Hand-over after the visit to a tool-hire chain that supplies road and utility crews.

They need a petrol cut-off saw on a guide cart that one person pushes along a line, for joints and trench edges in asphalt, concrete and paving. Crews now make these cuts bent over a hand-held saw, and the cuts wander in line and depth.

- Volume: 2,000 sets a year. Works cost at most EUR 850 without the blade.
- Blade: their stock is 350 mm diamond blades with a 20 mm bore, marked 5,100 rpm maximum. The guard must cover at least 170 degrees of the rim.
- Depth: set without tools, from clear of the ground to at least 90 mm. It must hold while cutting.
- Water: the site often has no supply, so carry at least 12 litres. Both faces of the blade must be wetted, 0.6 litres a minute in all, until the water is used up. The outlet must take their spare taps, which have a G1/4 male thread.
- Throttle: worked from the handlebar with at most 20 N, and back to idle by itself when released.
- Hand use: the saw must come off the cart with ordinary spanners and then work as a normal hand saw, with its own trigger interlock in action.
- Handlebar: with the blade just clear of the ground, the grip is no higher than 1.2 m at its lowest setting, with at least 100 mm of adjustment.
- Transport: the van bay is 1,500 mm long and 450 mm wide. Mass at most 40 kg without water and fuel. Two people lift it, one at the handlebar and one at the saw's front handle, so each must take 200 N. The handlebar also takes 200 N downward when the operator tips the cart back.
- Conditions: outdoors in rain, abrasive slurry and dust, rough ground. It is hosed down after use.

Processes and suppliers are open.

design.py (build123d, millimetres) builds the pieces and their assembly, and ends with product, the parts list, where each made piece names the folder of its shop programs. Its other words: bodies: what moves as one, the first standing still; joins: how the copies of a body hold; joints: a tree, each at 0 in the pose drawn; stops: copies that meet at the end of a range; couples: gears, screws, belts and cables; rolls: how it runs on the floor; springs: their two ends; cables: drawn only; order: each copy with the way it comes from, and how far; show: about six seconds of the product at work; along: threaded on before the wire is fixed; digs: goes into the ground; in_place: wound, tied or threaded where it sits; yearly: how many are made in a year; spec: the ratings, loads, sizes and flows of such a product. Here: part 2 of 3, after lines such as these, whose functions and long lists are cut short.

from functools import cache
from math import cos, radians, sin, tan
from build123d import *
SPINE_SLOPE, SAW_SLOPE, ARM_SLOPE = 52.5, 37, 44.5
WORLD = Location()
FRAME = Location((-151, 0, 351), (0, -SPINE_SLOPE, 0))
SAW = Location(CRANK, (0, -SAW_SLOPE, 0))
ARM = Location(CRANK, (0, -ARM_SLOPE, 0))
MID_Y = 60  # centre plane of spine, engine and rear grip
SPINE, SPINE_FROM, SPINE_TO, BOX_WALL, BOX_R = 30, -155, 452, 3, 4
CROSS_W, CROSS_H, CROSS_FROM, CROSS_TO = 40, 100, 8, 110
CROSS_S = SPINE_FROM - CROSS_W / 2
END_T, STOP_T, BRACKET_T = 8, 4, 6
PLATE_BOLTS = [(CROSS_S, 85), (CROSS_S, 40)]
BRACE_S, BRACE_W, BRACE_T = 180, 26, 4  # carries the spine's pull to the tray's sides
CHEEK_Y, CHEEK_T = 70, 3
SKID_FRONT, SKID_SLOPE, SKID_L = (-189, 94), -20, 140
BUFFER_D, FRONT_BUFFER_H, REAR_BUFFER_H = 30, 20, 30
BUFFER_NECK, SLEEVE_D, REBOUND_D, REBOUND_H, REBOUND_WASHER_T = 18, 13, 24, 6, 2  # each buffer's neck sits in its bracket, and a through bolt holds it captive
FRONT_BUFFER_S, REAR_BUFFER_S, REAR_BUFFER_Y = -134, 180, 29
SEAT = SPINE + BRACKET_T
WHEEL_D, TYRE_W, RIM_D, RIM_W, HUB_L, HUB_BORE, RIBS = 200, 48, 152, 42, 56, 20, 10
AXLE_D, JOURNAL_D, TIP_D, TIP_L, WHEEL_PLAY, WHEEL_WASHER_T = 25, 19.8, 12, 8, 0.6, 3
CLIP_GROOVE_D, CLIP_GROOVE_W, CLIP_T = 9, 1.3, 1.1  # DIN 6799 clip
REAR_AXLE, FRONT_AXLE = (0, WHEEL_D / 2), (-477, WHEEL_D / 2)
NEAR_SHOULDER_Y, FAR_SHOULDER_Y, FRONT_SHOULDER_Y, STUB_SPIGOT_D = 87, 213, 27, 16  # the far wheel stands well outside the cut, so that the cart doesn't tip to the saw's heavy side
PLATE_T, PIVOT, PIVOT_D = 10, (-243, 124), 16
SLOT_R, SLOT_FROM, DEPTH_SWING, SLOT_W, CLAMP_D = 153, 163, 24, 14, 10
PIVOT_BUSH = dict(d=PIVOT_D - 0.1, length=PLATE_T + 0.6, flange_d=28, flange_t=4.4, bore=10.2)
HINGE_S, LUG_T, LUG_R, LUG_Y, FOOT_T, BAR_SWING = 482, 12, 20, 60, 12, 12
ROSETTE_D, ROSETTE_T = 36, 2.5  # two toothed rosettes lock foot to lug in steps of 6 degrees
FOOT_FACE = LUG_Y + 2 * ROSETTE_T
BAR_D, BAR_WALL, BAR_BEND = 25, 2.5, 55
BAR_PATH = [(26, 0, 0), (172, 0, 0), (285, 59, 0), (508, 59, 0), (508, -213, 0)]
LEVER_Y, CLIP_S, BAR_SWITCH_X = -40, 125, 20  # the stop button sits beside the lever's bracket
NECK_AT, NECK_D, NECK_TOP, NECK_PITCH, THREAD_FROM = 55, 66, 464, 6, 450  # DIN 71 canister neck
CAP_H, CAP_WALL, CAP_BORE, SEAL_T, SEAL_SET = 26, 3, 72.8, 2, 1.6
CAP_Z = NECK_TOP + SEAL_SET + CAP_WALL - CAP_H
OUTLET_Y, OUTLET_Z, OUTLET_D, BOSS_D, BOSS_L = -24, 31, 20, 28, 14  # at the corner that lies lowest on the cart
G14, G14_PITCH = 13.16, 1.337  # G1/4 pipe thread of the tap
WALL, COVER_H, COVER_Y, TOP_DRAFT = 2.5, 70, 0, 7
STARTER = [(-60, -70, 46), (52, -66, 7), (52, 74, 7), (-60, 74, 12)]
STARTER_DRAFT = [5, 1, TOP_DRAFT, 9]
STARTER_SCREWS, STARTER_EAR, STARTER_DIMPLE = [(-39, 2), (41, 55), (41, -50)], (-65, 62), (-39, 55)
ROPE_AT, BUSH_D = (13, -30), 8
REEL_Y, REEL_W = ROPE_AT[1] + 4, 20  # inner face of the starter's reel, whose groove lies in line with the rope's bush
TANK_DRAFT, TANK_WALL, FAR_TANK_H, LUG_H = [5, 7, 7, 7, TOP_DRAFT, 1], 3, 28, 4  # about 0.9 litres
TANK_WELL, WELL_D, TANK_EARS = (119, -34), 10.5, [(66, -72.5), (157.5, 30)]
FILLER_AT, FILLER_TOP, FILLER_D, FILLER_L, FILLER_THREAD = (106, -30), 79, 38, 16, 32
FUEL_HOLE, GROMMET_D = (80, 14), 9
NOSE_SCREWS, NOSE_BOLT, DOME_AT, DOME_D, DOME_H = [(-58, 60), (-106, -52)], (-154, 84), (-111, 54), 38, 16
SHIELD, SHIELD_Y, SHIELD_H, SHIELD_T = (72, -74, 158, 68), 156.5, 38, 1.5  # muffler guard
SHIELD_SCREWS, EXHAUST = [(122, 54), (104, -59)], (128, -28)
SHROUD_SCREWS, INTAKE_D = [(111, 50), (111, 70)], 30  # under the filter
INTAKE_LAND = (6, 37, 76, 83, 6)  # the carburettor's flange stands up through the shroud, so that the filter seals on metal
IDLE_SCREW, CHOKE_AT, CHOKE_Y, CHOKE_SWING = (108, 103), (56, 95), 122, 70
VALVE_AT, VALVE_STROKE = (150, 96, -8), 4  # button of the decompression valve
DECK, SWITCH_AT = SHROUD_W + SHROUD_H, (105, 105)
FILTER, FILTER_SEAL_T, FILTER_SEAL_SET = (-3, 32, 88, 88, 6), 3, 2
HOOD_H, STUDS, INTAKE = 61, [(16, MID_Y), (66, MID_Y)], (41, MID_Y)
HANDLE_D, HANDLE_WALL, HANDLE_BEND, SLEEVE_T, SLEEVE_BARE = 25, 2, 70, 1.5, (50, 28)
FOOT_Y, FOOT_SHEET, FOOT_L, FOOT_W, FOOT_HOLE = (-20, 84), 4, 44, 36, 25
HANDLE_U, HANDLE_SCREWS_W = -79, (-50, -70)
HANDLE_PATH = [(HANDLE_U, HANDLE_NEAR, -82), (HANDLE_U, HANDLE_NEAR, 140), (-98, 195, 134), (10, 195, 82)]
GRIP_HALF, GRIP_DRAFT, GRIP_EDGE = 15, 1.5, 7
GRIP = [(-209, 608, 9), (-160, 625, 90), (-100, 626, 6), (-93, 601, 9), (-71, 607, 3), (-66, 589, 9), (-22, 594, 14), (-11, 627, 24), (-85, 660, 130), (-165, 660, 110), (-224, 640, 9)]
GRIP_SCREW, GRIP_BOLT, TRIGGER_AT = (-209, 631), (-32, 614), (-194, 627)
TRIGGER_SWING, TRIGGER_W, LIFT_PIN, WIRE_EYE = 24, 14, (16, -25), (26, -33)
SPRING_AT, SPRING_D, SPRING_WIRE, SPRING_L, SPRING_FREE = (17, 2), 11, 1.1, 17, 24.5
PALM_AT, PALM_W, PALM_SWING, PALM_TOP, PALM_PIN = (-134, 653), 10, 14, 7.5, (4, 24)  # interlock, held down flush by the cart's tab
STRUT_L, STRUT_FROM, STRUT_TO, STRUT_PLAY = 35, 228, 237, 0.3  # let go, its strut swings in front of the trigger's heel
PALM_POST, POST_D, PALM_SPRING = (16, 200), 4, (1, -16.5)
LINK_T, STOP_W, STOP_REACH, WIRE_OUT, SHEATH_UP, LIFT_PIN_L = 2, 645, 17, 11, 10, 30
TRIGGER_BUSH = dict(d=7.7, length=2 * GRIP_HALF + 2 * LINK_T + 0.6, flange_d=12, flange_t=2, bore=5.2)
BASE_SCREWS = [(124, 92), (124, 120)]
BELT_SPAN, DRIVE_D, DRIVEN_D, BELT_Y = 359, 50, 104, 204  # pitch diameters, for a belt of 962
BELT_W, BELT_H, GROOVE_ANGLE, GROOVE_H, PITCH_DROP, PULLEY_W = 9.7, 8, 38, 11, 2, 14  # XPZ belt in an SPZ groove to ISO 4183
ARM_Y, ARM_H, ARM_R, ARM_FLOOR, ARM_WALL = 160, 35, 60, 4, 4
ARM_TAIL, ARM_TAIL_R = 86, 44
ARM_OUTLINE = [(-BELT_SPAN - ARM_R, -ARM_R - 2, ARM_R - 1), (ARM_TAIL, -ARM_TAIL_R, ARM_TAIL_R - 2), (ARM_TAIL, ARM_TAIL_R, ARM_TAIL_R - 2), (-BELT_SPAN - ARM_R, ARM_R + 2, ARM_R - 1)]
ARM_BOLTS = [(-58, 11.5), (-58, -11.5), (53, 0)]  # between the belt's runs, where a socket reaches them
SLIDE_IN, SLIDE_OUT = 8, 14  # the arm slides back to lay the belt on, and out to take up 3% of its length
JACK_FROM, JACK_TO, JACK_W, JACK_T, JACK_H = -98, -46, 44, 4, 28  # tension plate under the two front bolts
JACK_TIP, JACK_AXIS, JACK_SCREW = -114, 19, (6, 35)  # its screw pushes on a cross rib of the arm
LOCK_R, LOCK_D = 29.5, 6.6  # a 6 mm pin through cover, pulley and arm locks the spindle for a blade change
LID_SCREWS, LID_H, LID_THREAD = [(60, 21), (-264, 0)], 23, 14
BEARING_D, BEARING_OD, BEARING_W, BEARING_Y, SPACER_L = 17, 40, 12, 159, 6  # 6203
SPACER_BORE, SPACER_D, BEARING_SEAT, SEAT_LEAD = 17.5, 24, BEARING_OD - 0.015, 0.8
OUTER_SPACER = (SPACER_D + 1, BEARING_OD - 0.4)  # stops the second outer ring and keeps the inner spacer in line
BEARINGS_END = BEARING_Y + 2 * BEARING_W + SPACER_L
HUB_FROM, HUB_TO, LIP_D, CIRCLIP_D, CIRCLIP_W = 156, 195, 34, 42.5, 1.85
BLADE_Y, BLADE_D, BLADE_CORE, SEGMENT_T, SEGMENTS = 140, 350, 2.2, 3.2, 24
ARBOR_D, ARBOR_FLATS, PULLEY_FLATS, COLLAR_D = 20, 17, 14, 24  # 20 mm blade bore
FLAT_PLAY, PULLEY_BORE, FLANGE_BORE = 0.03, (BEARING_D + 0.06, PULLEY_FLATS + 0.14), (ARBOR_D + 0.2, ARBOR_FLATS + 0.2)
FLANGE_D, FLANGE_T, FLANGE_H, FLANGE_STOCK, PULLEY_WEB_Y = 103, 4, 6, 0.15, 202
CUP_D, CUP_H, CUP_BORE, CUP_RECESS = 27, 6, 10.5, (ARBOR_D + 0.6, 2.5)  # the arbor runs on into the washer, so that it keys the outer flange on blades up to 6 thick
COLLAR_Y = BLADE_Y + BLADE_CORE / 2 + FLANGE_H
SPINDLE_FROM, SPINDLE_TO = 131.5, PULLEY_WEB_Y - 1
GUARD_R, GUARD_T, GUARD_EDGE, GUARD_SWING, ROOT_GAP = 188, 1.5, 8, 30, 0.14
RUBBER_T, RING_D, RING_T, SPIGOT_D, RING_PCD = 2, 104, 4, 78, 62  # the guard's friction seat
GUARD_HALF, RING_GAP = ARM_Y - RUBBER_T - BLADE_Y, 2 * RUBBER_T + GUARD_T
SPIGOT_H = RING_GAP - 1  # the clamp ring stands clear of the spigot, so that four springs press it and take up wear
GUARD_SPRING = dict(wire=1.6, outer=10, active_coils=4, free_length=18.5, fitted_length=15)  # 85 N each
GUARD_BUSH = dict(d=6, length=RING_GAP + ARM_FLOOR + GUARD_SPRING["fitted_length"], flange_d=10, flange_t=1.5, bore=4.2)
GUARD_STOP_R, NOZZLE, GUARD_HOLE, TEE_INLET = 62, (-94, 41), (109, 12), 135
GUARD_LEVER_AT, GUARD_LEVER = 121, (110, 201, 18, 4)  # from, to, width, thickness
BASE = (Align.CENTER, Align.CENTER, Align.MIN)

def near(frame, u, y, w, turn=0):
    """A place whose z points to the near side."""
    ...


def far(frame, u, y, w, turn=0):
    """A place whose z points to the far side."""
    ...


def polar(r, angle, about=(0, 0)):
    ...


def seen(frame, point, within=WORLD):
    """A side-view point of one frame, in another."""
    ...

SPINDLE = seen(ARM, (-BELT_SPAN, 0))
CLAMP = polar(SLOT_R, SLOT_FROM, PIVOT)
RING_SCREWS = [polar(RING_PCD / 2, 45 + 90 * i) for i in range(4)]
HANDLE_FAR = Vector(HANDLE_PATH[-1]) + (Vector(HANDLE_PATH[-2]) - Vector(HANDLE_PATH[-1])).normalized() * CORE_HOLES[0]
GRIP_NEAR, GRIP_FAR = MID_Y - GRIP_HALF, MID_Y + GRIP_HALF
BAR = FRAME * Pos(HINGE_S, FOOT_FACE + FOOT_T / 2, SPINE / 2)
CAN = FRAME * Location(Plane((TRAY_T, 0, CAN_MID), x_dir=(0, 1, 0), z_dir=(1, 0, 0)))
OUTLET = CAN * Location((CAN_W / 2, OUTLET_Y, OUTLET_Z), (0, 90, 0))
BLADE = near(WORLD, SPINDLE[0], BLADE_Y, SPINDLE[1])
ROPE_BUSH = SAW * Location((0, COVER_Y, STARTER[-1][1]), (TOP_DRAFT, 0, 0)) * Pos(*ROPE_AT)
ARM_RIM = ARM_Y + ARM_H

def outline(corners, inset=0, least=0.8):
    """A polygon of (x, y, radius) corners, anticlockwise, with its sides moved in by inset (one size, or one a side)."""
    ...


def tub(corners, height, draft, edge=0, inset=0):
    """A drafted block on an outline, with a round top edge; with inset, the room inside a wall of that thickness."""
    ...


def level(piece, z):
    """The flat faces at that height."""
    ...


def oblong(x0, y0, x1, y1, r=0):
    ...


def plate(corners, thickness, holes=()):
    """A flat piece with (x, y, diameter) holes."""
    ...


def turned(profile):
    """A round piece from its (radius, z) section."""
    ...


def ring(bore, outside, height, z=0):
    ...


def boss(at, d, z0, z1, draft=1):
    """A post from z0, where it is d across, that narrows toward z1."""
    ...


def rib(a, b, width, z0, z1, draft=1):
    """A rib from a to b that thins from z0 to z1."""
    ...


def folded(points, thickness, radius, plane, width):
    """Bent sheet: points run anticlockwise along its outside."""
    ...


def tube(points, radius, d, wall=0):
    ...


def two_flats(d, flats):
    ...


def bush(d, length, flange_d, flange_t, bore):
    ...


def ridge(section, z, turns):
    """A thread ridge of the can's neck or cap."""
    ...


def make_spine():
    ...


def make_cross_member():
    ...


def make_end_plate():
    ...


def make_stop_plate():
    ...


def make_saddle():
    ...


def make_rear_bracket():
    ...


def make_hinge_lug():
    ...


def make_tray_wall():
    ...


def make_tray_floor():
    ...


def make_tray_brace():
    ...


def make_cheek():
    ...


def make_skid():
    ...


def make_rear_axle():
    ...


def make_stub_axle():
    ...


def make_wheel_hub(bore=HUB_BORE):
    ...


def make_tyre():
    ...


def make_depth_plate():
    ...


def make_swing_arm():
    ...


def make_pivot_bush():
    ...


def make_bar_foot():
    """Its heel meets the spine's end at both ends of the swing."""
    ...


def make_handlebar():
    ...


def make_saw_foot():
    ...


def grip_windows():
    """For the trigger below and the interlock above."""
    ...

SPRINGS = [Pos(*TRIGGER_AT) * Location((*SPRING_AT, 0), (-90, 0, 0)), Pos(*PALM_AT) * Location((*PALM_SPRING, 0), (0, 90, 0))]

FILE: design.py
def make_near_grip_half():
    floor, (x, w, _), (u, v, _) = GRIP_HALF - 2.5, *((place * Pos(Z=SPRING_L)).position for place in SPRINGS)
    with BuildPart() as half:
        add(tub(GRIP, GRIP_HALF, GRIP_DRAFT, GRIP_EDGE))
        add([tub(GRIP, GRIP_HALF, GRIP_DRAFT, GRIP_EDGE, 3), *grip_windows()], mode=Mode.SUBTRACT)
        add([boss(GRIP_SCREW, 10, floor, 0), boss(GRIP_BOLT, 12, floor, 0), boss(TRIGGER_AT, 12.5, floor, TRIGGER_W / 2 + 0.3)])
        add([boss(PALM_AT, 9.5, floor, PALM_W / 2 + 0.3), boss(polar(*PALM_POST, PALM_AT), POST_D + 0.1, floor, 0, 0.5)])  # the interlock's pivot and stop
        add([rib((x - 7.5, w), (x + 7.5, w), 3.6, floor, 0), rib((u, v - 9), (u, v + 7.5), 3.6, floor, 0)])  # seats of the springs
        with Locations(TRIGGER_AT):
            add(rib((-8.2, -10), (-8.2, -4.5), 2.6, floor, 0))  # the trigger's idle stop
        with Locations(*[place * Pos(Z=SPRING_L - 2) for place in SPRINGS]):
            Cylinder(SPRING_D / 2 + 0.5, 4, mode=Mode.SUBTRACT)
        for p, d in ((GRIP_SCREW, 5.3), (GRIP_BOLT, 6.4), (TRIGGER_AT, 8)):
            add(boss(p, d + 0.3, 0, GRIP_HALF, 0.55), mode=Mode.SUBTRACT)
        add(boss(PALM_AT, PALM_PIN[0] + 0.25, 0, PALM_PIN[1] / 2 + 0.2, 0.5), mode=Mode.SUBTRACT)
    return half.part


def make_far_grip_half():
    return mirror(make_near_grip_half(), Plane.XY)

def spring_peg():
    return boss((0, 0), SPRING_D - 2 * SPRING_WIRE - 2, -1, 3, 10)


def make_trigger():
    heel = [Vector(polar(STRUT_L + STRUT_PLAY, STRUT_TO - PALM_SWING + a, PALM_AT)) - Vector(TRIGGER_AT) for a in (3, -6.5)]  # the interlock's strut bears here
    corners, w = [(-7, 7, 6), (-7, -12, 6), (14, -32, 5), (38, -26, 2), (37, -21.5, 1.5), (29.5, -19.5, 1.5), *[(p.X, p.Y) for p in heel], (25, SPRING_AT[1], 2), (8, SPRING_AT[1], 1.5), (6, 7, 4)], TRIGGER_W / 2
    with BuildPart() as trigger:
        add(tub(corners, w, 1))
        with Locations(Location((0, 0, w), (180, 0, 0))):
            add(tub([(8, 0.6, 2), (32.4, 0.6, 2), (26.2, 21.1, 2), (37, 24, 0.9), (20.5, 28.1, 1), (20, 20.5, 3), (12, 20.5, 3), (11.5, 26.5, 1), (-4.5, 11, 2), (-4.5, 6.5, 1.5), (4.5, 6.5, 4)], w - 1.3, 1), mode=Mode.SUBTRACT)
        Cylinder(8 / 2, 2 * w, mode=Mode.SUBTRACT)
        with Locations(LIFT_PIN):
            Cylinder(4 / 2, 2 * w, mode=Mode.SUBTRACT)
        mirror(about=Plane.XY)
        with Locations(Location((*SPRING_AT, 0), (-90, 0, 0))):
            add(spring_peg())
    return trigger.part


def make_interlock():
    """The palm lever, pressed down. The slot's ends stop it on the grip's post."""
    toe, heel = polar(STRUT_L, STRUT_FROM), polar(STRUT_L, STRUT_TO)
    corners, w = [(5, PALM_TOP, 3), (-38, PALM_TOP, 3), (-38, -3.5, 1), (-19.6, -3.5, 2), (-19.6, -12, 6), toe, heel, (-13, -22, 2), (PALM_SPRING[0], -22, 1), (PALM_SPRING[0], -7, 2), (5, -4, 3)], PALM_W / 2
    pockets = [[(-35.5, 1, 1), (-35.5, -5, 1), (-4.5, -5, 1), (-4.5, 1, 1)], [(-20.6, 25, 1), (-17.4, 13.3, 1), (-9.2, 13.3, 3), (-11, 4.5, 1), (-1.5, 4.5, 1), (-1.5, 19.5, 1), (-14, 19.5, 2)]]
    with BuildPart() as lever:
        add(tub(corners, w, 1))
        with Locations(Location((0, 0, w), (180, 0, 0))):
            add([tub(pocket, w - 1.3, 1) for pocket in pockets], mode=Mode.SUBTRACT)
        with BuildSketch():
            with BuildLine(mode=Mode.PRIVATE) as arc:
                CenterArc((0, 0), *PALM_POST, PALM_SWING)
            SlotArc(arc.wire(), POST_D)
            Circle(PALM_PIN[0] / 2 + 0.1)
        extrude(amount=w, taper=-0.5, mode=Mode.SUBTRACT)
        mirror(about=Plane.XY)
        with Locations(Location((*PALM_SPRING, 0), (0, 90, 0))):
            add(spring_peg())
    return lever.part


def make_throttle_arm():
    with BuildPart() as arm:
        add(plate([(-10, 3, 6), (WIRE_EYE[0] - 3, WIRE_EYE[1] - 10, 5), (WIRE_EYE[0] + 9, WIRE_EYE[1] - 1, 5), (4, 11, 6)], LINK_T, [(0, 0, 8), (*LIFT_PIN, 4)]))
        with BuildSketch(), Locations(polar(10, -60, WIRE_EYE)):
            SlotCenterToCenter(20, 2.2, rotation=-60)  # the wire's nipple unhooks from this fork
        extrude(amount=LINK_T, mode=Mode.SUBTRACT)
    return arm.part


def make_cable_stop():
    x, foot = TRIGGER_AT[0] + WIRE_EYE[0], STOP_W - 6
    with BuildPart() as stop:
        add(plate([(-217, 624, 5), (-187, 617, 7), (-180, 630, 3), (x + 12, 630, 3), (x + 12, foot), (-217, foot, 5)], LINK_T, [(*GRIP_SCREW, 5.3), (*TRIGGER_AT, 8)]))
        add(folded([(foot, 0), (STOP_W, 0), (STOP_W, STOP_REACH)], LINK_T, LINK_T, Plane.YZ.offset(x - 12), 24))
        with BuildSketch(Plane.XZ.offset(-STOP_W)), Locations((x, STOP_REACH)):
            SlotCenterToCenter(2 * (STOP_REACH - WIRE_OUT), 5.3, rotation=90)  # the adjuster slides out sideways
        extrude(amount=LINK_T, mode=Mode.SUBTRACT)
    return stop.part


TAB_W, TAB_T, TAB_RISE = 12, 1.5, PALM_AT[1] + PALM_TOP - STOP_W
TAB_FROM, TAB_WEB, TAB_TO = -6, WIRE_OUT - 1, WIRE_OUT + GRIP_HALF + 4


def make_interlock_tab():
    """It sits on the cable's adjuster and comes away with it, so that the interlock works again on the saw alone."""
    middle, side = TAB_RISE / 2, Plane.YZ.offset(-TAB_W / 2)
    with BuildPart() as tab:
        add(folded([(TAB_FROM, 0), (TAB_WEB, 0), (TAB_WEB, middle)], TAB_T, TAB_T, side, TAB_W))
        add(folded([(TAB_TO, TAB_RISE + TAB_T), (TAB_WEB - TAB_T, TAB_RISE + TAB_T), (TAB_WEB - TAB_T, middle)], TAB_T, TAB_T, side, TAB_W))
        fillet(tab.edges().filter_by(Axis.Z).group_by(Axis.Y)[0] + tab.edges().filter_by(Axis.Z).group_by(Axis.Y)[-1], 3)
        Cylinder(5.3 / 2, 2 * TAB_T, mode=Mode.SUBTRACT)
    return tab.part


def make_trigger_bush():
    return bush(**TRIGGER_BUSH)


def make_trigger_spring():
    return ring(SPRING_D - 2 * SPRING_WIRE, SPRING_D, SPRING_L)


# ---- Drive and cutter
def arm_cores():
    """The cored bearing seat, the screws' holes and the slots at the engine."""
    inside = ARM_H - ARM_FLOOR
    with BuildPart() as cores:
        with BuildSketch(Plane.XY.offset(inside)):
            with Locations(((SLIDE_OUT - SLIDE_IN) / 2, 0)):
                SlotCenterToCenter(SLIDE_IN + SLIDE_OUT, 30)
                with Locations(*ARM_BOLTS):
                    SlotCenterToCenter(SLIDE_IN + SLIDE_OUT, 9.4)
        extrude(amount=ARM_FLOOR, taper=3)
        with Locations((-BELT_SPAN, 0)):
            add(boss((0, 0), BEARING_OD - 0.6, ARM_RIM - HUB_TO, ARM_RIM - BEARING_Y - 0.5, 1))
            add(boss((0, 0), LIP_D, inside, ARM_H + 9, 3))
            add([boss(p, GUARD_BUSH["d"] + 0.9, inside, ARM_H + 1, 3) for p in RING_SCREWS] + [boss((LOCK_R, 0), LOCK_D + 0.2, inside, ARM_H + 1, 3)])
        add([boss(p, 4, 0, 12, 2) for p in LID_SCREWS])
    return cores.part


def post_cores():
    return [boss(p, 7, ARM_H + 1, LID_THREAD, 2) for p in LID_SCREWS]

def arm_casting():
    """z runs from the rim toward the blade."""
    hub, inside = (-BELT_SPAN, 0), ARM_H - ARM_FLOOR
    with BuildPart() as arm:
        add(tub(ARM_OUTLINE, ARM_H, 2, 4))
        add(tub(ARM_OUTLINE, inside + ARM_WALL, 2, inset=ARM_WALL), mode=Mode.SUBTRACT)
        span, seat = JACK_W / 2 + 5, JACK_TIP - 1.45
        for a, b in (((-BELT_SPAN + 80, -span), (JACK_TO, -span)), ((-BELT_SPAN + 80, span), (JACK_TO, span)), ((-190, 0), (seat, 0))):
            add(rib(a, b, 4, inside + 1, 2, 1.7))
        for u in (-BELT_SPAN + 80, -190, seat):
            w = ARM_TAIL_R - 1.8 + (ARM_R + 2 - ARM_TAIL_R) * (ARM_TAIL - u) / (ARM_TAIL + BELT_SPAN + ARM_R)
            add(rib((u, -w), (u, w), 4, inside + 0.5, 6, 2))
        for w in (-12, 2, 16):
            add(rib((-168, w), (-84, w), 4, ARM_H - 1, ARM_H + 9, 3))
        add([boss(p, 13, inside + 1, 0, 2) for p in LID_SCREWS])
        add(boss((-BELT_SPAN + GUARD_STOP_R, 0), 10, inside + 1, ARM_H - 10, 2))
        with Locations(hub):
            add(boss((0, 0), BEARING_OD + 9.5, inside + 1, ARM_RIM - HUB_TO, 1.5))
            add(boss((0, 0), BEARING_OD + 5, ARM_H - 1, ARM_RIM - HUB_FROM, 3))
            add(turned([(SPIGOT_D / 2 - 3.5, ARM_H - 1), (SPIGOT_D / 2, ARM_H - 1), (SPIGOT_D / 2 - 0.2, ARM_H + SPIGOT_H), (SPIGOT_D / 2 - 3.2, ARM_H + SPIGOT_H)]))
        fillet(level(arm, inside).edges(), 1)
        fillet([e for face in level(arm, ARM_H) for w in face.inner_wires() for e in w.edges()], 0.6)
        add([arm_cores(), *post_cores()], mode=Mode.SUBTRACT)
    return arm.part


def make_cutting_arm():
    with BuildPart() as arm:
        add(arm_casting())
        with Locations((-BELT_SPAN, 0)):
            add(boss((0, 0), BEARING_SEAT, ARM_RIM - HUB_TO, ARM_RIM - BEARING_Y, 0), mode=Mode.SUBTRACT)
            add(boss((0, 0), BEARING_SEAT + 2 * SEAT_LEAD, ARM_RIM - HUB_TO, ARM_RIM - HUB_TO + 2 * SEAT_LEAD, 45), mode=Mode.SUBTRACT)
            add(boss((0, 0), CIRCLIP_D, ARM_RIM - BEARINGS_END - 0.1 - CIRCLIP_W, ARM_RIM - BEARINGS_END - 0.1, 0), mode=Mode.SUBTRACT)
            add(boss((GUARD_STOP_R, 0), 5, 0, ARM_H, 0), mode=Mode.SUBTRACT)
        add([boss(p, 5, 0, LID_THREAD, 0) for p in LID_SCREWS], mode=Mode.SUBTRACT)
    return arm.part

def make_tension_plate(drilled=True):
    """It spreads the load of the two front bolts over their slots, and carries the screw that pushes the arm out."""
    with BuildPart() as jack:
        add(folded([(JACK_FROM, JACK_H), (JACK_FROM, 0), (JACK_TO, 0)], JACK_T, JACK_T, Plane.XZ.offset(-JACK_W / 2), JACK_W))
        fillet(jack.edges().filter_by(Axis.X).group_by(Axis.Z)[-1] + jack.edges().filter_by(Axis.Z).group_by(Axis.X)[-1], 4)
        with Locations(*ARM_BOLTS[:2]):
            Cylinder(8.6 / 2, 2 * JACK_T, mode=Mode.SUBTRACT)
        if drilled:
            with Locations((JACK_FROM, 0, JACK_AXIS)):
                Cylinder(JACK_SCREW[0] / 2, 2 * JACK_T, rotation=(0, 90, 0), mode=Mode.SUBTRACT)
    return jack.part


def lid_room(inset):
    with BuildPart() as room:
        add(tub(ARM_OUTLINE, LID_H, 2, 8, inset))
        add([boss((u, -w), 13 + 2 * inset, LID_H, WALL - inset, 1.5) for u, w in LID_SCREWS], mode=Mode.SUBTRACT)
    return room.part


def make_belt_cover():
    with BuildPart() as cover:
        add(lid_room(0))
        add(lid_room(WALL), mode=Mode.SUBTRACT)
        with Locations(*[(u, -w) for u, w in LID_SCREWS]):
            Cylinder(5.5 / 2, 2 * WALL, mode=Mode.SUBTRACT)
        with Locations((LOCK_R - BELT_SPAN, 0, LID_H)):
            Cylinder(LOCK_D / 2, 2 * WALL, mode=Mode.SUBTRACT)
    return cover.part


JOURNAL_K5 = BEARING_D + 0.006
BLADE_TAP, PULLEY_TAP = (10, 23), (8, 20)  # thread and its depth in each end of the spindle
SPINDLE_PROFILE = [(ARBOR_D / 2 - 0.5, SPINDLE_FROM), (ARBOR_D / 2 - 0.02, SPINDLE_FROM + 0.5), (ARBOR_D / 2 - 0.02, COLLAR_Y), (COLLAR_D / 2, COLLAR_Y), (COLLAR_D / 2, BEARING_Y),
                   (JOURNAL_K5 / 2, BEARING_Y), (JOURNAL_K5 / 2, SPINDLE_TO - 2), (BEARING_D / 2 - 1, SPINDLE_TO)]
FLATS = [(ARBOR_FLATS, SPINDLE_FROM, COLLAR_Y), (PULLEY_FLATS, BEARINGS_END - 0.5, SPINDLE_TO)]


def make_spindle():
    (d0, l0), (d1, l1) = BLADE_TAP, PULLEY_TAP
    with BuildPart() as spindle:
        add(turned([(0, SPINDLE_FROM + l0 + 4), (d0 / 2, SPINDLE_FROM + l0 + 4), (d0 / 2, SPINDLE_FROM), *SPINDLE_PROFILE, (d1 / 2, SPINDLE_TO), (d1 / 2, SPINDLE_TO - l1 - 4), (0, SPINDLE_TO - l1 - 4)]))
        for flats, start, end in FLATS:
            with Locations(*[(0, side * (flats / 2 - FLAT_PLAY + 5), start) for side in (-1, 1)]):
                Box(30, 10, end - start, align=BASE, mode=Mode.SUBTRACT)
    return spindle.part


def make_bearing_spacer():
    return ring(SPACER_BORE, SPACER_D, SPACER_L)


def make_outer_spacer():
    return ring(*OUTER_SPACER, SPACER_L)


def groove(pitch_d):
    """The V of a pulley, from its near lip to its far lip."""
    top, root = pitch_d / 2 + PITCH_DROP, pitch_d / 2 + PITCH_DROP - GROOVE_H
    half = BELT_W / 2 - (top - root) * tan(radians(GROOVE_ANGLE / 2))
    return [(top, BELT_Y - BELT_W / 2), (root, BELT_Y - half), (root, BELT_Y + half), (top, BELT_Y + BELT_W / 2)]


PULLEY_R, PULLEY_RECESS_D, PULLEY_HUB_D = DRIVEN_D / 2 + PITCH_DROP, 74, 24


def make_driven_pulley():
    a, b = BELT_Y - PULLEY_W / 2, BELT_Y + PULLEY_W / 2
    with BuildPart() as pulley:
        add(turned([(0, BEARINGS_END), (PULLEY_HUB_D / 2, BEARINGS_END), (PULLEY_HUB_D / 2, a), (PULLEY_R, a), *groove(DRIVEN_D), (PULLEY_R, b),
                    (PULLEY_RECESS_D / 2, b), (PULLEY_RECESS_D / 2, PULLEY_WEB_Y), (0, PULLEY_WEB_Y)]))
        extrude(two_flats(*PULLEY_BORE), b, mode=Mode.SUBTRACT)
        with PolarLocations(LOCK_R, 2):
            Cylinder(LOCK_D / 2, b, align=BASE, mode=Mode.SUBTRACT)
    return pulley.part


def flange_dish(reach=FLANGE_D / 2):
    """As pressed, with stock on both seats for grinding."""
    top = FLANGE_H + FLANGE_STOCK - FLANGE_T
    with BuildPart() as dish:
        with BuildSketch(Plane.XZ):
            with BuildLine():
                FilletPolyline((0, top), (24, top), (42, -FLANGE_STOCK), (reach, -FLANGE_STOCK), radius=16)
                offset(amount=FLANGE_T, side=Side.LEFT)
            make_face()
        revolve(axis=Axis.Z)
    return dish.part


def make_flange():
    with BuildPart() as flange:
        add(flange_dish())
        Box(2 * FLANGE_D, 2 * FLANGE_D, FLANGE_H, align=BASE, mode=Mode.INTERSECT)
        extrude(two_flats(*FLANGE_BORE), FLANGE_H, mode=Mode.SUBTRACT)
    return flange.part


def make_blade_washer():
    return ring(CUP_BORE, CUP_D, CUP_H) - boss((0, 0), CUP_RECESS[0], 0, CUP_RECESS[1], 0)


NEAR_GUARD_EDGE = [(-215, 4), (-128, -24, 80), (-88, -14, 80), (3, 30, 40), (60, -16, 30), (215, -33)]
FAR_GUARD_EDGE = [(-215, 4), (-128, -24, 80), (-72, -24, 20), (-44, -57, 40), (44, -57, 40), (72, -24, 20), (215, -33)]
SKY = [(215, 215), (-215, 215)]


def guard_form(inset=0):
    with BuildPart() as form:
        Cylinder(GUARD_R - inset, GUARD_HALF - inset, align=BASE)
        fillet(form.edges().sort_by(Axis.Z)[-1], GUARD_EDGE - inset)
    return form.part


def guard_half(edge, holes):
    with BuildPart() as half:
        add(guard_form())
        add(guard_form(GUARD_T), mode=Mode.SUBTRACT)
        extrude(outline(edge + SKY), GUARD_HALF, dir=(0, 0, 1), mode=Mode.INTERSECT)
        extrude(holes, GUARD_HALF, dir=(0, 0, 1), mode=Mode.SUBTRACT)
        split(bisect_by=Plane.XY.offset(ROOT_GAP / 2))
    return half.part


def near_guard_holes():
    with BuildSketch() as holes:
        with Locations(NOZZLE):
            Circle(8.7 / 2)
        with Locations(GUARD_HOLE):
            Circle(8 / 2)
    return holes.sketch


def far_guard_holes():
    with BuildSketch() as holes:
        Circle(SPIGOT_D / 2 + 0.3)
        with Locations(NOZZLE):
            Circle(8.7 / 2)
        with BuildLine(mode=Mode.PRIVATE) as arc:
            CenterArc((0, 0), GUARD_STOP_R, ARM_SLOPE - GUARD_SWING + 0.45, 2 * GUARD_SWING - 0.9)  # its ends meet the stop screw's head
        SlotArc(arc.wire(), 9.5)
    return holes.sketch


def make_near_guard_half():
    return guard_half(NEAR_GUARD_EDGE, near_guard_holes())


def make_far_guard_half():
    return mirror(guard_half(FAR_GUARD_EDGE, far_guard_holes()), Plane.XY)


def make_guard_lever():
    start, end, width, thickness = GUARD_LEVER
    barbs = [(end - u, width / 2 + out) for u, out in ((0, 0), (1, 0), (5, 0.8), (5, 0), (6, 0), (10, 0.8), (10, 0))]  # they hold the grip
    return plate([(start, -width / 2, 2), *[(u, -w) for u, w in reversed(barbs)], *barbs, (start, width / 2, 2)], thickness)


def make_guard_grip():
    _, end, width, thickness = GUARD_LEVER
    with BuildPart() as grip:
        add(tub(oblong(-14, -6, 14, 6, 4), 16, 1, 3.5))
        Box(width - 0.4, thickness - 0.3, end - GUARD_R - 1, align=BASE, mode=Mode.SUBTRACT)
    return grip.part


def make_clamp_ring():
    with BuildPart() as clamp:
        add(ring(COLLAR_D + 16, RING_D, RING_T))
        with Locations(*RING_SCREWS):
            Cylinder(4 / 2, 2 * RING_T, mode=Mode.SUBTRACT)
    return clamp.part


def make_friction_ring():
    return ring(SPIGOT_D + 0.5, RING_D, RUBBER_T)


def make_guard_bush():
    return bush(**GUARD_BUSH)


def make_guard_spring():
    return ring(GUARD_SPRING["outer"] - 2 * GUARD_SPRING["wire"], GUARD_SPRING["outer"], GUARD_SPRING["fitted_length"])


# ---- Bought parts
def hexagon(flats, height):
    with BuildPart() as piece:
        with BuildSketch():
            RegularPolygon(flats / 2, 6, major_radius=False)
        extrude(amount=height)
    return piece.part


@cache
def hex_bolt(d, length):
    flats, height = {6: (10, 4), 8: (13, 5.3), 10: (16, 6.4)}[d]
    return hexagon(flats, height) + boss((0, 0), d, 0, -length, 0)


@cache
def cap_screw(d, length):
    head = {4: 7, 5: 8.5, 6: 10}[d]
    return boss((0, 0), head, 0, d, 0) + boss((0, 0), d, 0, -length, 0) - Pos(Z=d / 2) * hexagon(d - 1, d)


@cache
def button_screw(d, length):
    r = {5: 4.75, 6: 5.25}[d]
    return turned([(0, -length), (d / 2, -length), (d / 2, 0), (r, 0), (r, 0.1 * d), (0.75 * r, 0.4 * d), (0.4 * r, 0.55 * d), (0, 0.55 * d)]) - Pos(Z=0.2 * d) * hexagon(d - 2, d)


@cache
def lock_nut(d):
    flats, body, height = {4: (7, 3.2, 5), 5: (8, 4.7, 6.2), 6: (10, 5.2, 7), 8: (13, 6.8, 9.2)}[d]
    return hexagon(flats, body) + boss((0, 0), flats - 0.8, body, height, 15) - boss((0, 0), d, 0, height, 0)


def wings(span, low, high, thickness):
    corners = [(-span / 6, low), (span / 6, low), (span / 2, high - 5, 2), (span / 2, high, 2), (span / 2 - 5, high, 2), (0, low + 4), (5 - span / 2, high, 2), (-span / 2, high, 2), (-span / 2, high - 5, 2)]
    return near(WORLD, 0, thickness / 2, 0) * plate(corners, thickness)


def make_wing_nut():
    return boss((0, 0), 10, 0, 6.5, 8) + wings(25, 2, 13, 2) - boss((0, 0), 5, 0, 14, 0)


def make_star_knob():
    with BuildPart() as knob:
        with BuildSketch(Plane.XY.offset(14)) as star:
            Circle(30)
            with PolarLocations(36, 7):
                Circle(11, mode=Mode.SUBTRACT)
            fillet(star.vertices(), 3)
        extrude(amount=15)
        add(boss((0, 0), 24, 14, 0, 4))
        add(boss((0, 0), 10, 0, 24, 0), mode=Mode.SUBTRACT)
    return knob.part


def make_clamp_lever():
    with BuildPart() as lever:
        add(turned([(0, -25), (CLAMP_D / 2, -25), (CLAMP_D / 2, 0), (10, 0), (10, 10), (12, 10), (11, 31), (8, 34), (5, 34), (5, 32), (0, 32)]))
        with BuildSketch(Plane((6, 0, 24), x_dir=(0, 1, 0), z_dir=(1, 0, 0))):
            RectangleRounded(16, 13, 4)
        with BuildSketch(Plane((100, 0, 40), x_dir=(0, 1, 0), z_dir=(1, 0, 0))):
            RectangleRounded(12, 9, 4)
        loft()
    return lever.part


def make_e_clip():
    return ring(CLIP_GROOVE_D, 18.5, CLIP_T) - Pos(10, 0) * Box(20, 7.6, 5)


def make_circlip():
    return ring(35, CIRCLIP_D, 1.75) - Pos(20, 0) * Box(12, 9, 5)


def make_hose_clip():
    r = BAR_D / 2
    return ring(BAR_D, BAR_D + 1.6, 10) + Pos(r + 5, 0, 5) * Box(9, 20, 10) + Pos(-r - 3.3, 0) * ring(5, 6.6, 10)


def make_bar_switch():
    """Its housing lies in front of the bar, with the button on top for the thumb."""
    r = BAR_D / 2
    return ring(BAR_D, BAR_D + 5, 18) + Pos(-r - 9, 0, 9) * Box(16, 20, 18) + Location((-r - 9, 10, 9), (-90, 0, 0)) * boss((0, 0), 14, 0, 6, 0)


def make_can_cap():
    r, top = CAP_BORE / 2, CAP_H - CAP_WALL
    with BuildPart() as cap:
        add(turned([(r + 0.3, 0), (r + 3.4, 0), (r + 2.8, CAP_H - 2), (r + 0.8, CAP_H), (1, CAP_H), (1, top), (r - 0.1, top)]))  # vented in the middle
        with PolarLocations(r + 2.6, 24):
            add(boss((0, 0), 4, 0, CAP_H - 4, 1.5).split(Plane.YZ.offset(-1)))
        add(ridge([(37, -1.8), (33.6, -0.5), (33.6, 0.5), (37, 1.8)], THREAD_FROM - 1.9 - CAP_Z, 1.75))
    return cap.part


def make_bar_plug():
    r, shank = BAR_D / 2, BAR_D / 2 - BAR_WALL + 0.4
    return turned([(0, -14), (shank, -14), (shank, 0), (r, 0), (r - 0.5, 2), (r - 3, 2), (r - 4, -9), (0, -9)])


def make_adjuster():
    return turned([(1, -12), (2.5, -12), (2.5, 6), (4, 6), (4, SHEATH_UP + 8), (2.6, SHEATH_UP + 8), (2.6, SHEATH_UP), (1, SHEATH_UP)])


def make_stop_switch():
    return Pos(Z=-WALL - 5) * Box(13, 8, 10) + Pos(Z=-15) * Box(10, 0.8, 6) + boss((0, 0), 6, -WALL, 6, 0) + boss((0, 0), 3, 6, 16, 0)


def make_buffer(height):
    r, neck, end = BUFFER_D / 2, BUFFER_NECK / 2 - 0.1, -BRACKET_T - REBOUND_H
    return turned([(4.2, end), (SLEEVE_D / 2, end), (SLEEVE_D / 2, -BRACKET_T), (neck, -BRACKET_T), (neck, 0), (r, 0), (r, height), (4.2, height)])


def make_handle_sleeve():
    a, b, c, d = map(Vector, HANDLE_PATH)
    path = [a + (b - a).normalized() * SLEEVE_BARE[0], b, c, d + (c - d).normalized() * SLEEVE_BARE[1]]
    return tube(path, HANDLE_BEND, HANDLE_D + 2 * SLEEVE_T, SLEEVE_T)


TAP_PLUG, TAP_END, HOSE_D = 14, 48, 8


def make_tap_body():
    with BuildPart() as tap:
        add(turned([(0, -12), (G14 / 2, -12), (G14 / 2, 0), (10, 0), (10, 5), (9, 6), (9, 28), (7, 30), (7, TAP_END), (HOSE_D / 2, TAP_END), (HOSE_D / 2, 32), (0, 32)]))
        with Locations(Location((0, 0, TAP_PLUG), (0, 90, 0))):
            add(boss((0, 0), 16, 0, 11, 0))
            add([boss((0, 0), 12, -6, 8, 0), boss((0, 0), 8, 8, 11, 0)], mode=Mode.SUBTRACT)
        Cylinder(3, 2 * TAP_END, mode=Mode.SUBTRACT)
    return tap.part


def make_tap_lever():
    with BuildPart() as plug:
        add([boss((0, 0), 11.96, -5.98, 7.98, 0), boss((0, 0), 7.96, 7, 12, 0)])
        with Locations((0, 0, 11.1)):
            add(plate(oblong(-30, -6, 8, 6, 5), 5))
        Cylinder(3, 12, rotation=(0, 90, 0), mode=Mode.SUBTRACT)
    return plug.part


def make_banjo(ports):
    with BuildPart() as banjo:
        add(boss((0, 0), 14, 0, 12, 0))
        for angle in ports:
            with Locations(Location((0, 0, 6), (0, 0, angle)) * Rot(0, 90, 0)):
                add(turned([(0, 0), (4.5, 0), (4.5, 10), (5.8, 11), (5.8, 24), (0, 24)]))
                add(turned([(0, 0), (2, 0), (2, 12), (HOSE_D / 2, 12), (HOSE_D / 2, 24), (0, 24)]), mode=Mode.SUBTRACT)
        add(turned([(0, 0), (3, 0), (3, 3), (4.5, 3), (4.5, 9), (3, 9), (3, 12), (0, 12)]), mode=Mode.SUBTRACT)
    return banjo.part


def make_nozzle():
    return hexagon(10, 4) + boss((0, 0), 6, 0, -18, 0) - boss((0, 0), 3, -18, -4, 0) - Pos(Z=-6) * Rot(0, 90, 0) * Cylinder(1.25, 8)


def make_fuel_cap():
    r = FILLER_THREAD / 2
    return turned([(0, -10), (r, -10), (r, 0), (20, 0), (20, 4), (17, 7), (0, 7)]) + wings(36, 5, 18, 7)


def make_fuel_grommet():
    r = GROMMET_D / 2
    return turned([(3, -TANK_WALL - 2), (r, -TANK_WALL - 2), (r + 1, -TANK_WALL), (r, -TANK_WALL), (r, 0), (r + 2, 0), (r + 2, 2), (3, 2)])


def make_fuel_pickup():
    return turned([(0, 0), (7, 0), (7, 20), (2, 22), (2, 28), (0, 28)])


def make_air_filter():
    return plate(oblong(*FILTER), HOOD_H - WALL - FILTER_SEAL_SET, [(*p, 5.4) for p in STUDS]) - boss(INTAKE, INTAKE_D, 0, HOOD_H - 10, 0)


def make_filter_seal():
    return plate(oblong(*FILTER), FILTER_SEAL_T, [(*INTAKE, INTAKE_D), *[(*p, 5) for p in STUDS]])


def make_blade():
    r = BLADE_D / 2
    with BuildPart() as blade:
        add([ring(ARBOR_D, BLADE_D - 20, BLADE_CORE, -BLADE_CORE / 2), ring(BLADE_D - 20, BLADE_D, SEGMENT_T, -SEGMENT_T / 2)])
        with BuildSketch():
            with PolarLocations(r - 8, SEGMENTS):
                Rectangle(22, 4)
            with PolarLocations(r - 20, SEGMENTS):
                Circle(3.5)
        extrude(amount=SEGMENT_T, both=True, mode=Mode.SUBTRACT)
    return blade.part

def make_belt():
    def loop(out, z):
        a, b = DRIVE_D / 2 + out, DRIVEN_D / 2 + out
        n = Vector((b - a) / BELT_SPAN, (1 - ((b - a) / BELT_SPAN) ** 2) ** 0.5)
        m, hub = Vector(n.X, -n.Y), Vector(-BELT_SPAN, 0)
        edges = [Edge.make_three_point_arc(m * a, (a, 0), n * a), Edge.make_line(n * a, hub + n * b),
                 Edge.make_three_point_arc(hub + n * b, hub - Vector(b, 0), hub + m * b), Edge.make_line(hub + m * b, m * a)]
        return Wire(edges).moved(Pos(Z=BELT_Y + z))

    narrow = BELT_W / 2 - BELT_H * tan(radians(GROOVE_ANGLE / 2))
    back = [loop(out, z) for out, z in ((PITCH_DROP - BELT_H, -narrow), (PITCH_DROP, -BELT_W / 2), (PITCH_DROP, BELT_W / 2), (PITCH_DROP - BELT_H, narrow))]
    return Solid.make_loft(back, True) - Solid.make_loft([back[0], back[3]], True)


CRANK_SHOULDER, CRANK_END = 168, 190


def make_crankshaft():
    return turned([(0, 100), (10, 100), (10, CRANK_SHOULDER), (6, CRANK_SHOULDER), (6, CRANK_END), (0, CRANK_END)])


def make_choke_lever():
    return boss((0, 0), 6, -50, 0, 0) + plate(oblong(-32, -6, 6, 6, 5), 5)


def make_valve_button():
    return turned([(0, -10), (3, -10), (3, VALVE_STROKE), (8, VALVE_STROKE), (8, VALVE_STROKE + 5), (0, VALVE_STROKE + 6)])


def make_clutch():
    r, a, b = DRIVE_D / 2 + PITCH_DROP, BELT_Y - PULLEY_W / 2, BELT_Y + PULLEY_W / 2
    return turned([(6, CRANK_SHOULDER), (38, CRANK_SHOULDER), (38, a - 4), (r, a - 2), *groove(DRIVE_D), (r, b), (0, b), (0, CRANK_END + 2), (6, CRANK_END + 2)])


# The engine's tapped holes: place (z out of the hole), thread
TANK_SCREWS = [TANK_WELL, *TANK_EARS]
ARM_PADS = [seen(ARM, p, SAW) for p in ARM_BOLTS]
GRIP_TAB = [seen(WORLD, p, SAW) for p in (GRIP_SCREW, TRIGGER_AT)]

ENGINE_TAPS = [*[(near(WORLD, u, WALL - COVER_H, w), 5, 14) for u, w in STARTER_SCREWS], (near(WORLD, STARTER_EAR[0], 0, STARTER_EAR[1]), 5, 12),
               *[(far(WORLD, u, MID_Y - LUG_H, w), 5, 12) for u, w in NOSE_SCREWS], *[(near(WORLD, u, LUG_H, w), 5, 12) for u, w in TANK_SCREWS],
               *[(near(WORLD, HANDLE_U, FOOT_Y[0] + FOOT_SHEET, w), 6, 20) for w in HANDLE_SCREWS_W], *[(far(WORLD, HANDLE_U, FOOT_Y[1], w), 6, 18) for w in HANDLE_SCREWS_W],
               (far(WORLD, HANDLE_FAR.X, HANDLE_FAR.Y - HANDLE_D / 2, HANDLE_FAR.Z), 6, 23),
               *[(near(WORLD, u, GRIP_NEAR, w), 6, 16) for u, w in (seen(FRAME, p, SAW) for p in BASE_SCREWS)],
               *[(near(WORLD, u, GRIP_FAR, w), 5, 12) for u, w in GRIP_TAB], *[(far(WORLD, u, ARM_Y, w), 8, 19) for u, w in ARM_PADS],
               *[(Pos(u, y, DECK), 5, 16) for u, y in STUDS], *[(Pos(u, y, DECK - WALL), 5, 14) for u, y in SHROUD_SCREWS], *[(far(WORLD, u, SHIELD_Y - SHIELD_T, w), 5, 14) for u, w in SHIELD_SCREWS]]
CHOKE, VALVE = far(SAW, CHOKE_AT[0], CHOKE_Y, CHOKE_AT[1]), SAW * Location(VALVE_AT, (0, 90, 0))


def make_engine():
    """Two-stroke engine with a lying cylinder, as bought. The fan draws air through the grille and blows it over the crankcase into the cowl, down between the fins and out below."""
    def slab(corners, y0, y1):
        return plate(corners, y1 - y0).moved(near(WORLD, 0, y1, 0))

    def drum(u, w, d, y0, y1):
        return boss((0, 0), d, y0, y1, 0).moved(far(WORLD, u, 0, w))

    handle = (HANDLE_FAR.X, HANDLE_FAR.Z)
    with BuildPart() as engine:
        add(slab([(-60, -70, 46), (52, -66, 7), (52, 74, 7), (-72, 74, 5), (-72, 54, 5), (-60, 50, 5)], 0, 12))  # fan housing's wall
        add(near(WORLD, 0, 0, 0) * (tub(STARTER, 20, STARTER_DRAFT, inset=3) - tub(STARTER, 20, STARTER_DRAFT, inset=5)))  # volute
        add([slab(oblong(-30, 0, 47, 71, 7), 12, 116), slab(oblong(35, -66, 135, 71, 10), 30, 116)])  # cowl
        add([drum(0, 0, 80, -20, -10), slab(oblong(-27, 3, 44, 68, 4), -1, 113), slab(oblong(38, -80, 132, 68, 7), 33, 113)], mode=Mode.SUBTRACT)  # the fan's eye and the air's way
        add([drum(0, 0, 96, -1, 138), drum(0, 0, 138, 138, ARM_Y), drum(0, 0, 90, -13, -1), drum(0, 0, 24, REEL_Y, -13), drum(2, 0, 76, REEL_Y - REEL_W, REEL_Y)])  # crankcase, fan and rewind starter
        add([drum(u, w, 9, WALL - COVER_H, 12) for u, w in STARTER_SCREWS])
        add([slab(oblong(30, -32, 128, 38, 8), 41, 105), *[slab(oblong(u, -50, u + 2.5, 52), 33, 113) for u in range(56, 124, 8)]])  # cylinder and fins
        add([slab(oblong(78, -50, 150, 44, 14), 119, 149), slab(oblong(88, -20, 118, 14, 4), 105, 119), drum(*EXHAUST, 18, 149, SHIELD_Y)])  # muffler
        add([drum(u, w, 10, 114, SHIELD_Y - SHIELD_T) for u, w in SHIELD_SCREWS])
        add(boss((0, 0), 20, 0, 40, 4).moved(Location((126, 74, 20), (0, 90, 0))))  # plug cap
        add(boss((0, 0), 14, -24, 0, 0).moved(SAW.inverse() * VALVE))  # decompression valve
        add([slab(oblong(70, 36, 94, 88), 48, 76), slab(oblong(24, 86, 120, DECK - 10, 4), 40, 80), drum(*IDLE_SCREW, 7, 26, 40)])  # manifold, carburettor and idle screw
        add([slab(oblong(-5, DECK - 17, 120, DECK - WALL), 32, 88), Pos(Z=DECK - WALL) * plate(oblong(*INTAKE_LAND), WALL)])  # intake flange
        add([*[drum(u, w, 9, LUG_H, 32) for u, w in TANK_SCREWS], slab(oblong(130, 25, 160, 35), 30, 36), slab(oblong(60, -76, 72, -60), 30, 33)])  # the tank's posts
        add(slab(oblong(HANDLE_U - 11, -80, HANDLE_U + 11, -41, 5), FOOT_Y[0] + FOOT_SHEET, FOOT_Y[1]))
        add(slab([(-75, -74), (-5, -44), (-30, -20), (-75, -44)], 4, 76))
        add([slab(oblong(-114, -59, -85, -45, 5), 42, MID_Y - LUG_H), slab(oblong(-64.5, 20, -31, 67, 4), 42, MID_Y - LUG_H)])
        add(slab([(125, -30), (165, -50, 6), (172, -32, 6), (162, 0, 6), (125, 0)], GRIP_NEAR, GRIP_NEAR + 18))
        add(slab([(120, 44), (186, 64, 10), (212, 80, 6), (197, 108, 6), (176, 104, 5), (176, 77, 3), (120, 66)], GRIP_FAR, GRIP_FAR + 14))
        add([slab(oblong(handle[0] - 9, 50, handle[0] + 9, handle[1] + 9, 6), 142, 158), drum(*handle, 18, 150, HANDLE_FAR.Y - HANDLE_D / 2)])
        add([drum(0, 0, 20.1, 99.9, ARM_Y), drum(*EXHAUST, 15, 135, SHIELD_Y), boss(INTAKE, INTAKE_D - 4, DECK - 25, DECK, 0)], mode=Mode.SUBTRACT)  # crank, exhaust and intake
        add([drum(*CHOKE_AT, 6.1, CHOKE_Y - 50.1, CHOKE_Y), boss((0, 0), 6.1, 0, -11 - VALVE_STROKE, 0).moved(SAW.inverse() * VALVE)], mode=Mode.SUBTRACT)
        add([boss((0, 0), d, 0, -depth, 0).moved(place) for place, d, depth in ENGINE_TAPS], mode=Mode.SUBTRACT)
    return engine.part


# ---- Where things stand
AXLES = [near(WORLD, REAR_AXLE[0], 0, REAR_AXLE[1]), far(WORLD, REAR_AXLE[0], 0, REAR_AXLE[1]), far(WORLD, FRONT_AXLE[0], 0, FRONT_AXLE[1])]
ENDS = [axle * Pos(Z=y) for axle, y in zip(AXLES, (NEAR_SHOULDER_Y, FAR_SHOULDER_Y, FRONT_SHOULDER_Y))]
WHEELS = [end * Pos(Z=(HUB_L + WHEEL_PLAY) / 2) * Rot(flip, 0, 0) for end, flip in zip(ENDS, (0, 0, 180))]
PIVOT_AT = far(WORLD, PIVOT[0], 0, PIVOT[1])
CLAMP_AT = near(WORLD, CLAMP[0], -PLATE_T, CLAMP[1], -17)
BAR_BOLT, BAR_KNOB = near(FRAME, HINGE_S, LUG_Y - LUG_T, SPINE / 2), far(FRAME, HINGE_S, FOOT_FACE + FOOT_T, SPINE / 2)
FRONT_BUFFERS = [FRAME * Pos(FRONT_BUFFER_S, y + FOOT_HOLE, SEAT) for y in FOOT_Y]
REAR_BUFFER = FRAME * Pos(REAR_BUFFER_S, REAR_BUFFER_Y, SEAT)
HANDLE_ENDS = [SAW * Location(Plane(end, x_dir=(0, 1, 0), z_dir=Vector(end) - Vector(corner))) for end, corner in (HANDLE_PATH[:2], HANDLE_PATH[:1:-1])]
NECK = CAN * Pos(NECK_AT, 0, CAP_Z)
UNDER_BRACKETS = [place * Pos(Z=-BRACKET_T) * Rot(180, 0, 0) for place in (*FRONT_BUFFERS, REAR_BUFFER)]
PICKUP = SAW * Pos(68, FILLER_AT[1], -52)
TAP = OUTLET * Pos(Z=BOSS_L + SEAL_SET) * Rot(0, 0, 180)
PLUG = TAP * Pos(Z=TAP_PLUG) * Rot(0, 90, 0)
TRIGGER = near(WORLD, TRIGGER_AT[0], MID_Y, TRIGGER_AT[1])
PALM, GRIP_FRAME = near(WORLD, PALM_AT[0], MID_Y, PALM_AT[1]), near(WORLD, 0, MID_Y, 0)
LINK = TRIGGER * Pos(Z=GRIP_HALF + LINK_T + 0.3)
ADJUSTER = Pos(TRIGGER_AT[0] + WIRE_EYE[0], GRIP_NEAR - WIRE_OUT, STOP_W)
SWITCH = SAW * Pos(*SWITCH_AT, DECK)
LEAD_PLUG, LEAD_PLUG_L = SAW * Location((178, SWITCH_AT[1], 78), (0, 90, 0)), 32  # behind the shroud
SHAFT = far(WORLD, SPINDLE[0], 0, SPINDLE[1])
HUB = near(ARM, -BELT_SPAN, ARM_Y, 0)
RING_SPRINGS = [HUB * Pos(*p, -ARM_FLOOR) * Rot(180, 0, 0) for p in RING_SCREWS]
JACK = far(ARM, 0, ARM_Y + ARM_FLOOR, 0)
JACK_HEAD = JACK * Location((JACK_TIP + JACK_SCREW[1], 0, JACK_AXIS), (0, 90, 0))
BLADE_SEAT = BLADE * Pos(Z=BLADE_CORE / 2 + FLANGE_H)
NOZZLES = [BLADE * Pos(*NOZZLE, GUARD_HALF), BLADE * Pos(*NOZZLE, -GUARD_HALF) * Rot(0, 180, 0)]
ROPE = SAW * Pos(*ROPE_AT, (SAW.inverse() * ROPE_BUSH).position.Z + 1.3)
GUARD_ARM = BLADE * Rot(0, 0, GUARD_LEVER_AT) * Pos(Z=-GUARD_HALF - GUARD_LEVER[3])
BEARINGS = [SHAFT * Pos(Z=y) for y in (BEARING_Y, BEARINGS_END - BEARING_W)]

if __name__ == "__main__":
    cheek, hub, tyre, foot, flange, buffer = make_cheek(), make_wheel_hub(), make_tyre(), make_saw_foot(), make_flange(), make_buffer(FRONT_BUFFER_H)
    assembly = Compound(children=[
        FRAME * Pos(0, MID_Y, SPINE / 2) * make_spine(),  # Spine-1
        FRAME * Pos(CROSS_S, 0, CROSS_H / 2) * Rot(0, 0, 90) * make_cross_member(),  # Cross member-1
        near(FRAME, 0, CROSS_FROM, 0) * make_end_plate(),  # End plate-1
        near(FRAME, 0, CROSS_TO + STOP_T, 0) * make_stop_plate(),  # Stop plate-1
        FRAME * Pos(Z=SPINE) * make_saddle(),  # Saddle-1
        FRAME * Pos(Z=SPINE) * make_rear_bracket(),  # Rear bracket-1
        near(FRAME, HINGE_S, LUG_Y, SPINE / 2) * make_hinge_lug(),  # Hinge lug-1
        FRAME * make_tray_wall(),  # Tray wall-1
        FRAME * make_tray_floor(),  # Tray floor-1
        FRAME * Location(Plane((BRACE_S, 0, 0), x_dir=(0, 1, 0), z_dir=(1, 0, 0))) * make_tray_brace(),  # Tray brace-1
        *[near(WORLD, 0, y, 0) * cheek for y in (CHEEK_T - CHEEK_Y, CHEEK_Y)],  # Cheek
        Location((SKID_FRONT[0], 0, SKID_FRONT[1]), (0, -SKID_SLOPE, 0)) * make_skid(),  # Skid-1
        AXLES[1] * make_rear_axle(),  # Rear axle-1
        *[place * hub for place in WHEELS],  # Wheel hub
        *[place * tyre for place in WHEELS],  # Tyre
        *[end * Pos(Z=HUB_L + WHEEL_PLAY) * ring(13, 37, WHEEL_WASHER_T) for end in ENDS],  # Wheel washer
        *[end * Pos(Z=HUB_L + WHEEL_PLAY + WHEEL_WASHER_T + 0.2) * make_e_clip() for end in ENDS],  # Wheel clip
        near(WORLD, 0, 0, 0) * make_depth_plate(),  # Depth plate-1
        *[near(FRAME, s, -PLATE_T, w) * hex_bolt(8, 20) for s, w in PLATE_BOLTS],  # Plate bolt, thread lock
        near(WORLD, 0, PLATE_T, 0) * make_swing_arm(),  # Swing arm-1
        AXLES[2] * make_stub_axle(),  # Stub axle-1
        PIVOT_AT * make_pivot_bush(),  # Pivot bush-1
        PIVOT_AT * Pos(Z=PIVOT_BUSH["length"] + PIVOT_BUSH["flange_t"]) * hex_bolt(10, 25),  # Pivot bolt, thread lock-1
        CLAMP_AT * ring(10.5, 25, 4),  # Clamp washer-1
        CLAMP_AT * Pos(Z=4) * make_clamp_lever(),  # Clamp lever-1
        BAR_BOLT * hex_bolt(10, 45),  # Hinge bolt, thread lock-1
        far(FRAME, HINGE_S, LUG_Y, SPINE / 2) * ring(10.5, ROSETTE_D, ROSETTE_T),  # Lug rosette-1
        far(FRAME, HINGE_S, LUG_Y + ROSETTE_T, SPINE / 2) * ring(10.5, ROSETTE_D, ROSETTE_T),  # Foot rosette-1
        near(BAR, 0, FOOT_T / 2, 0) * make_bar_foot(),  # Bar foot-1
        BAR * make_handlebar(),  # Handlebar-1
        BAR * Pos(*BAR_PATH[-1]) * Rot(90, 0, 0) * make_bar_plug(),  # Bar plug-1
        BAR_KNOB * ring(10.5, 20, 2),  # Knob washer-1
        BAR_KNOB * Pos(Z=2) * make_star_knob(),  # Star knob-1
        BAR * Pos(CLIP_S - 5, 0, 0) * Rot(0, 90, 0) * make_hose_clip(),  # Cable clip-1
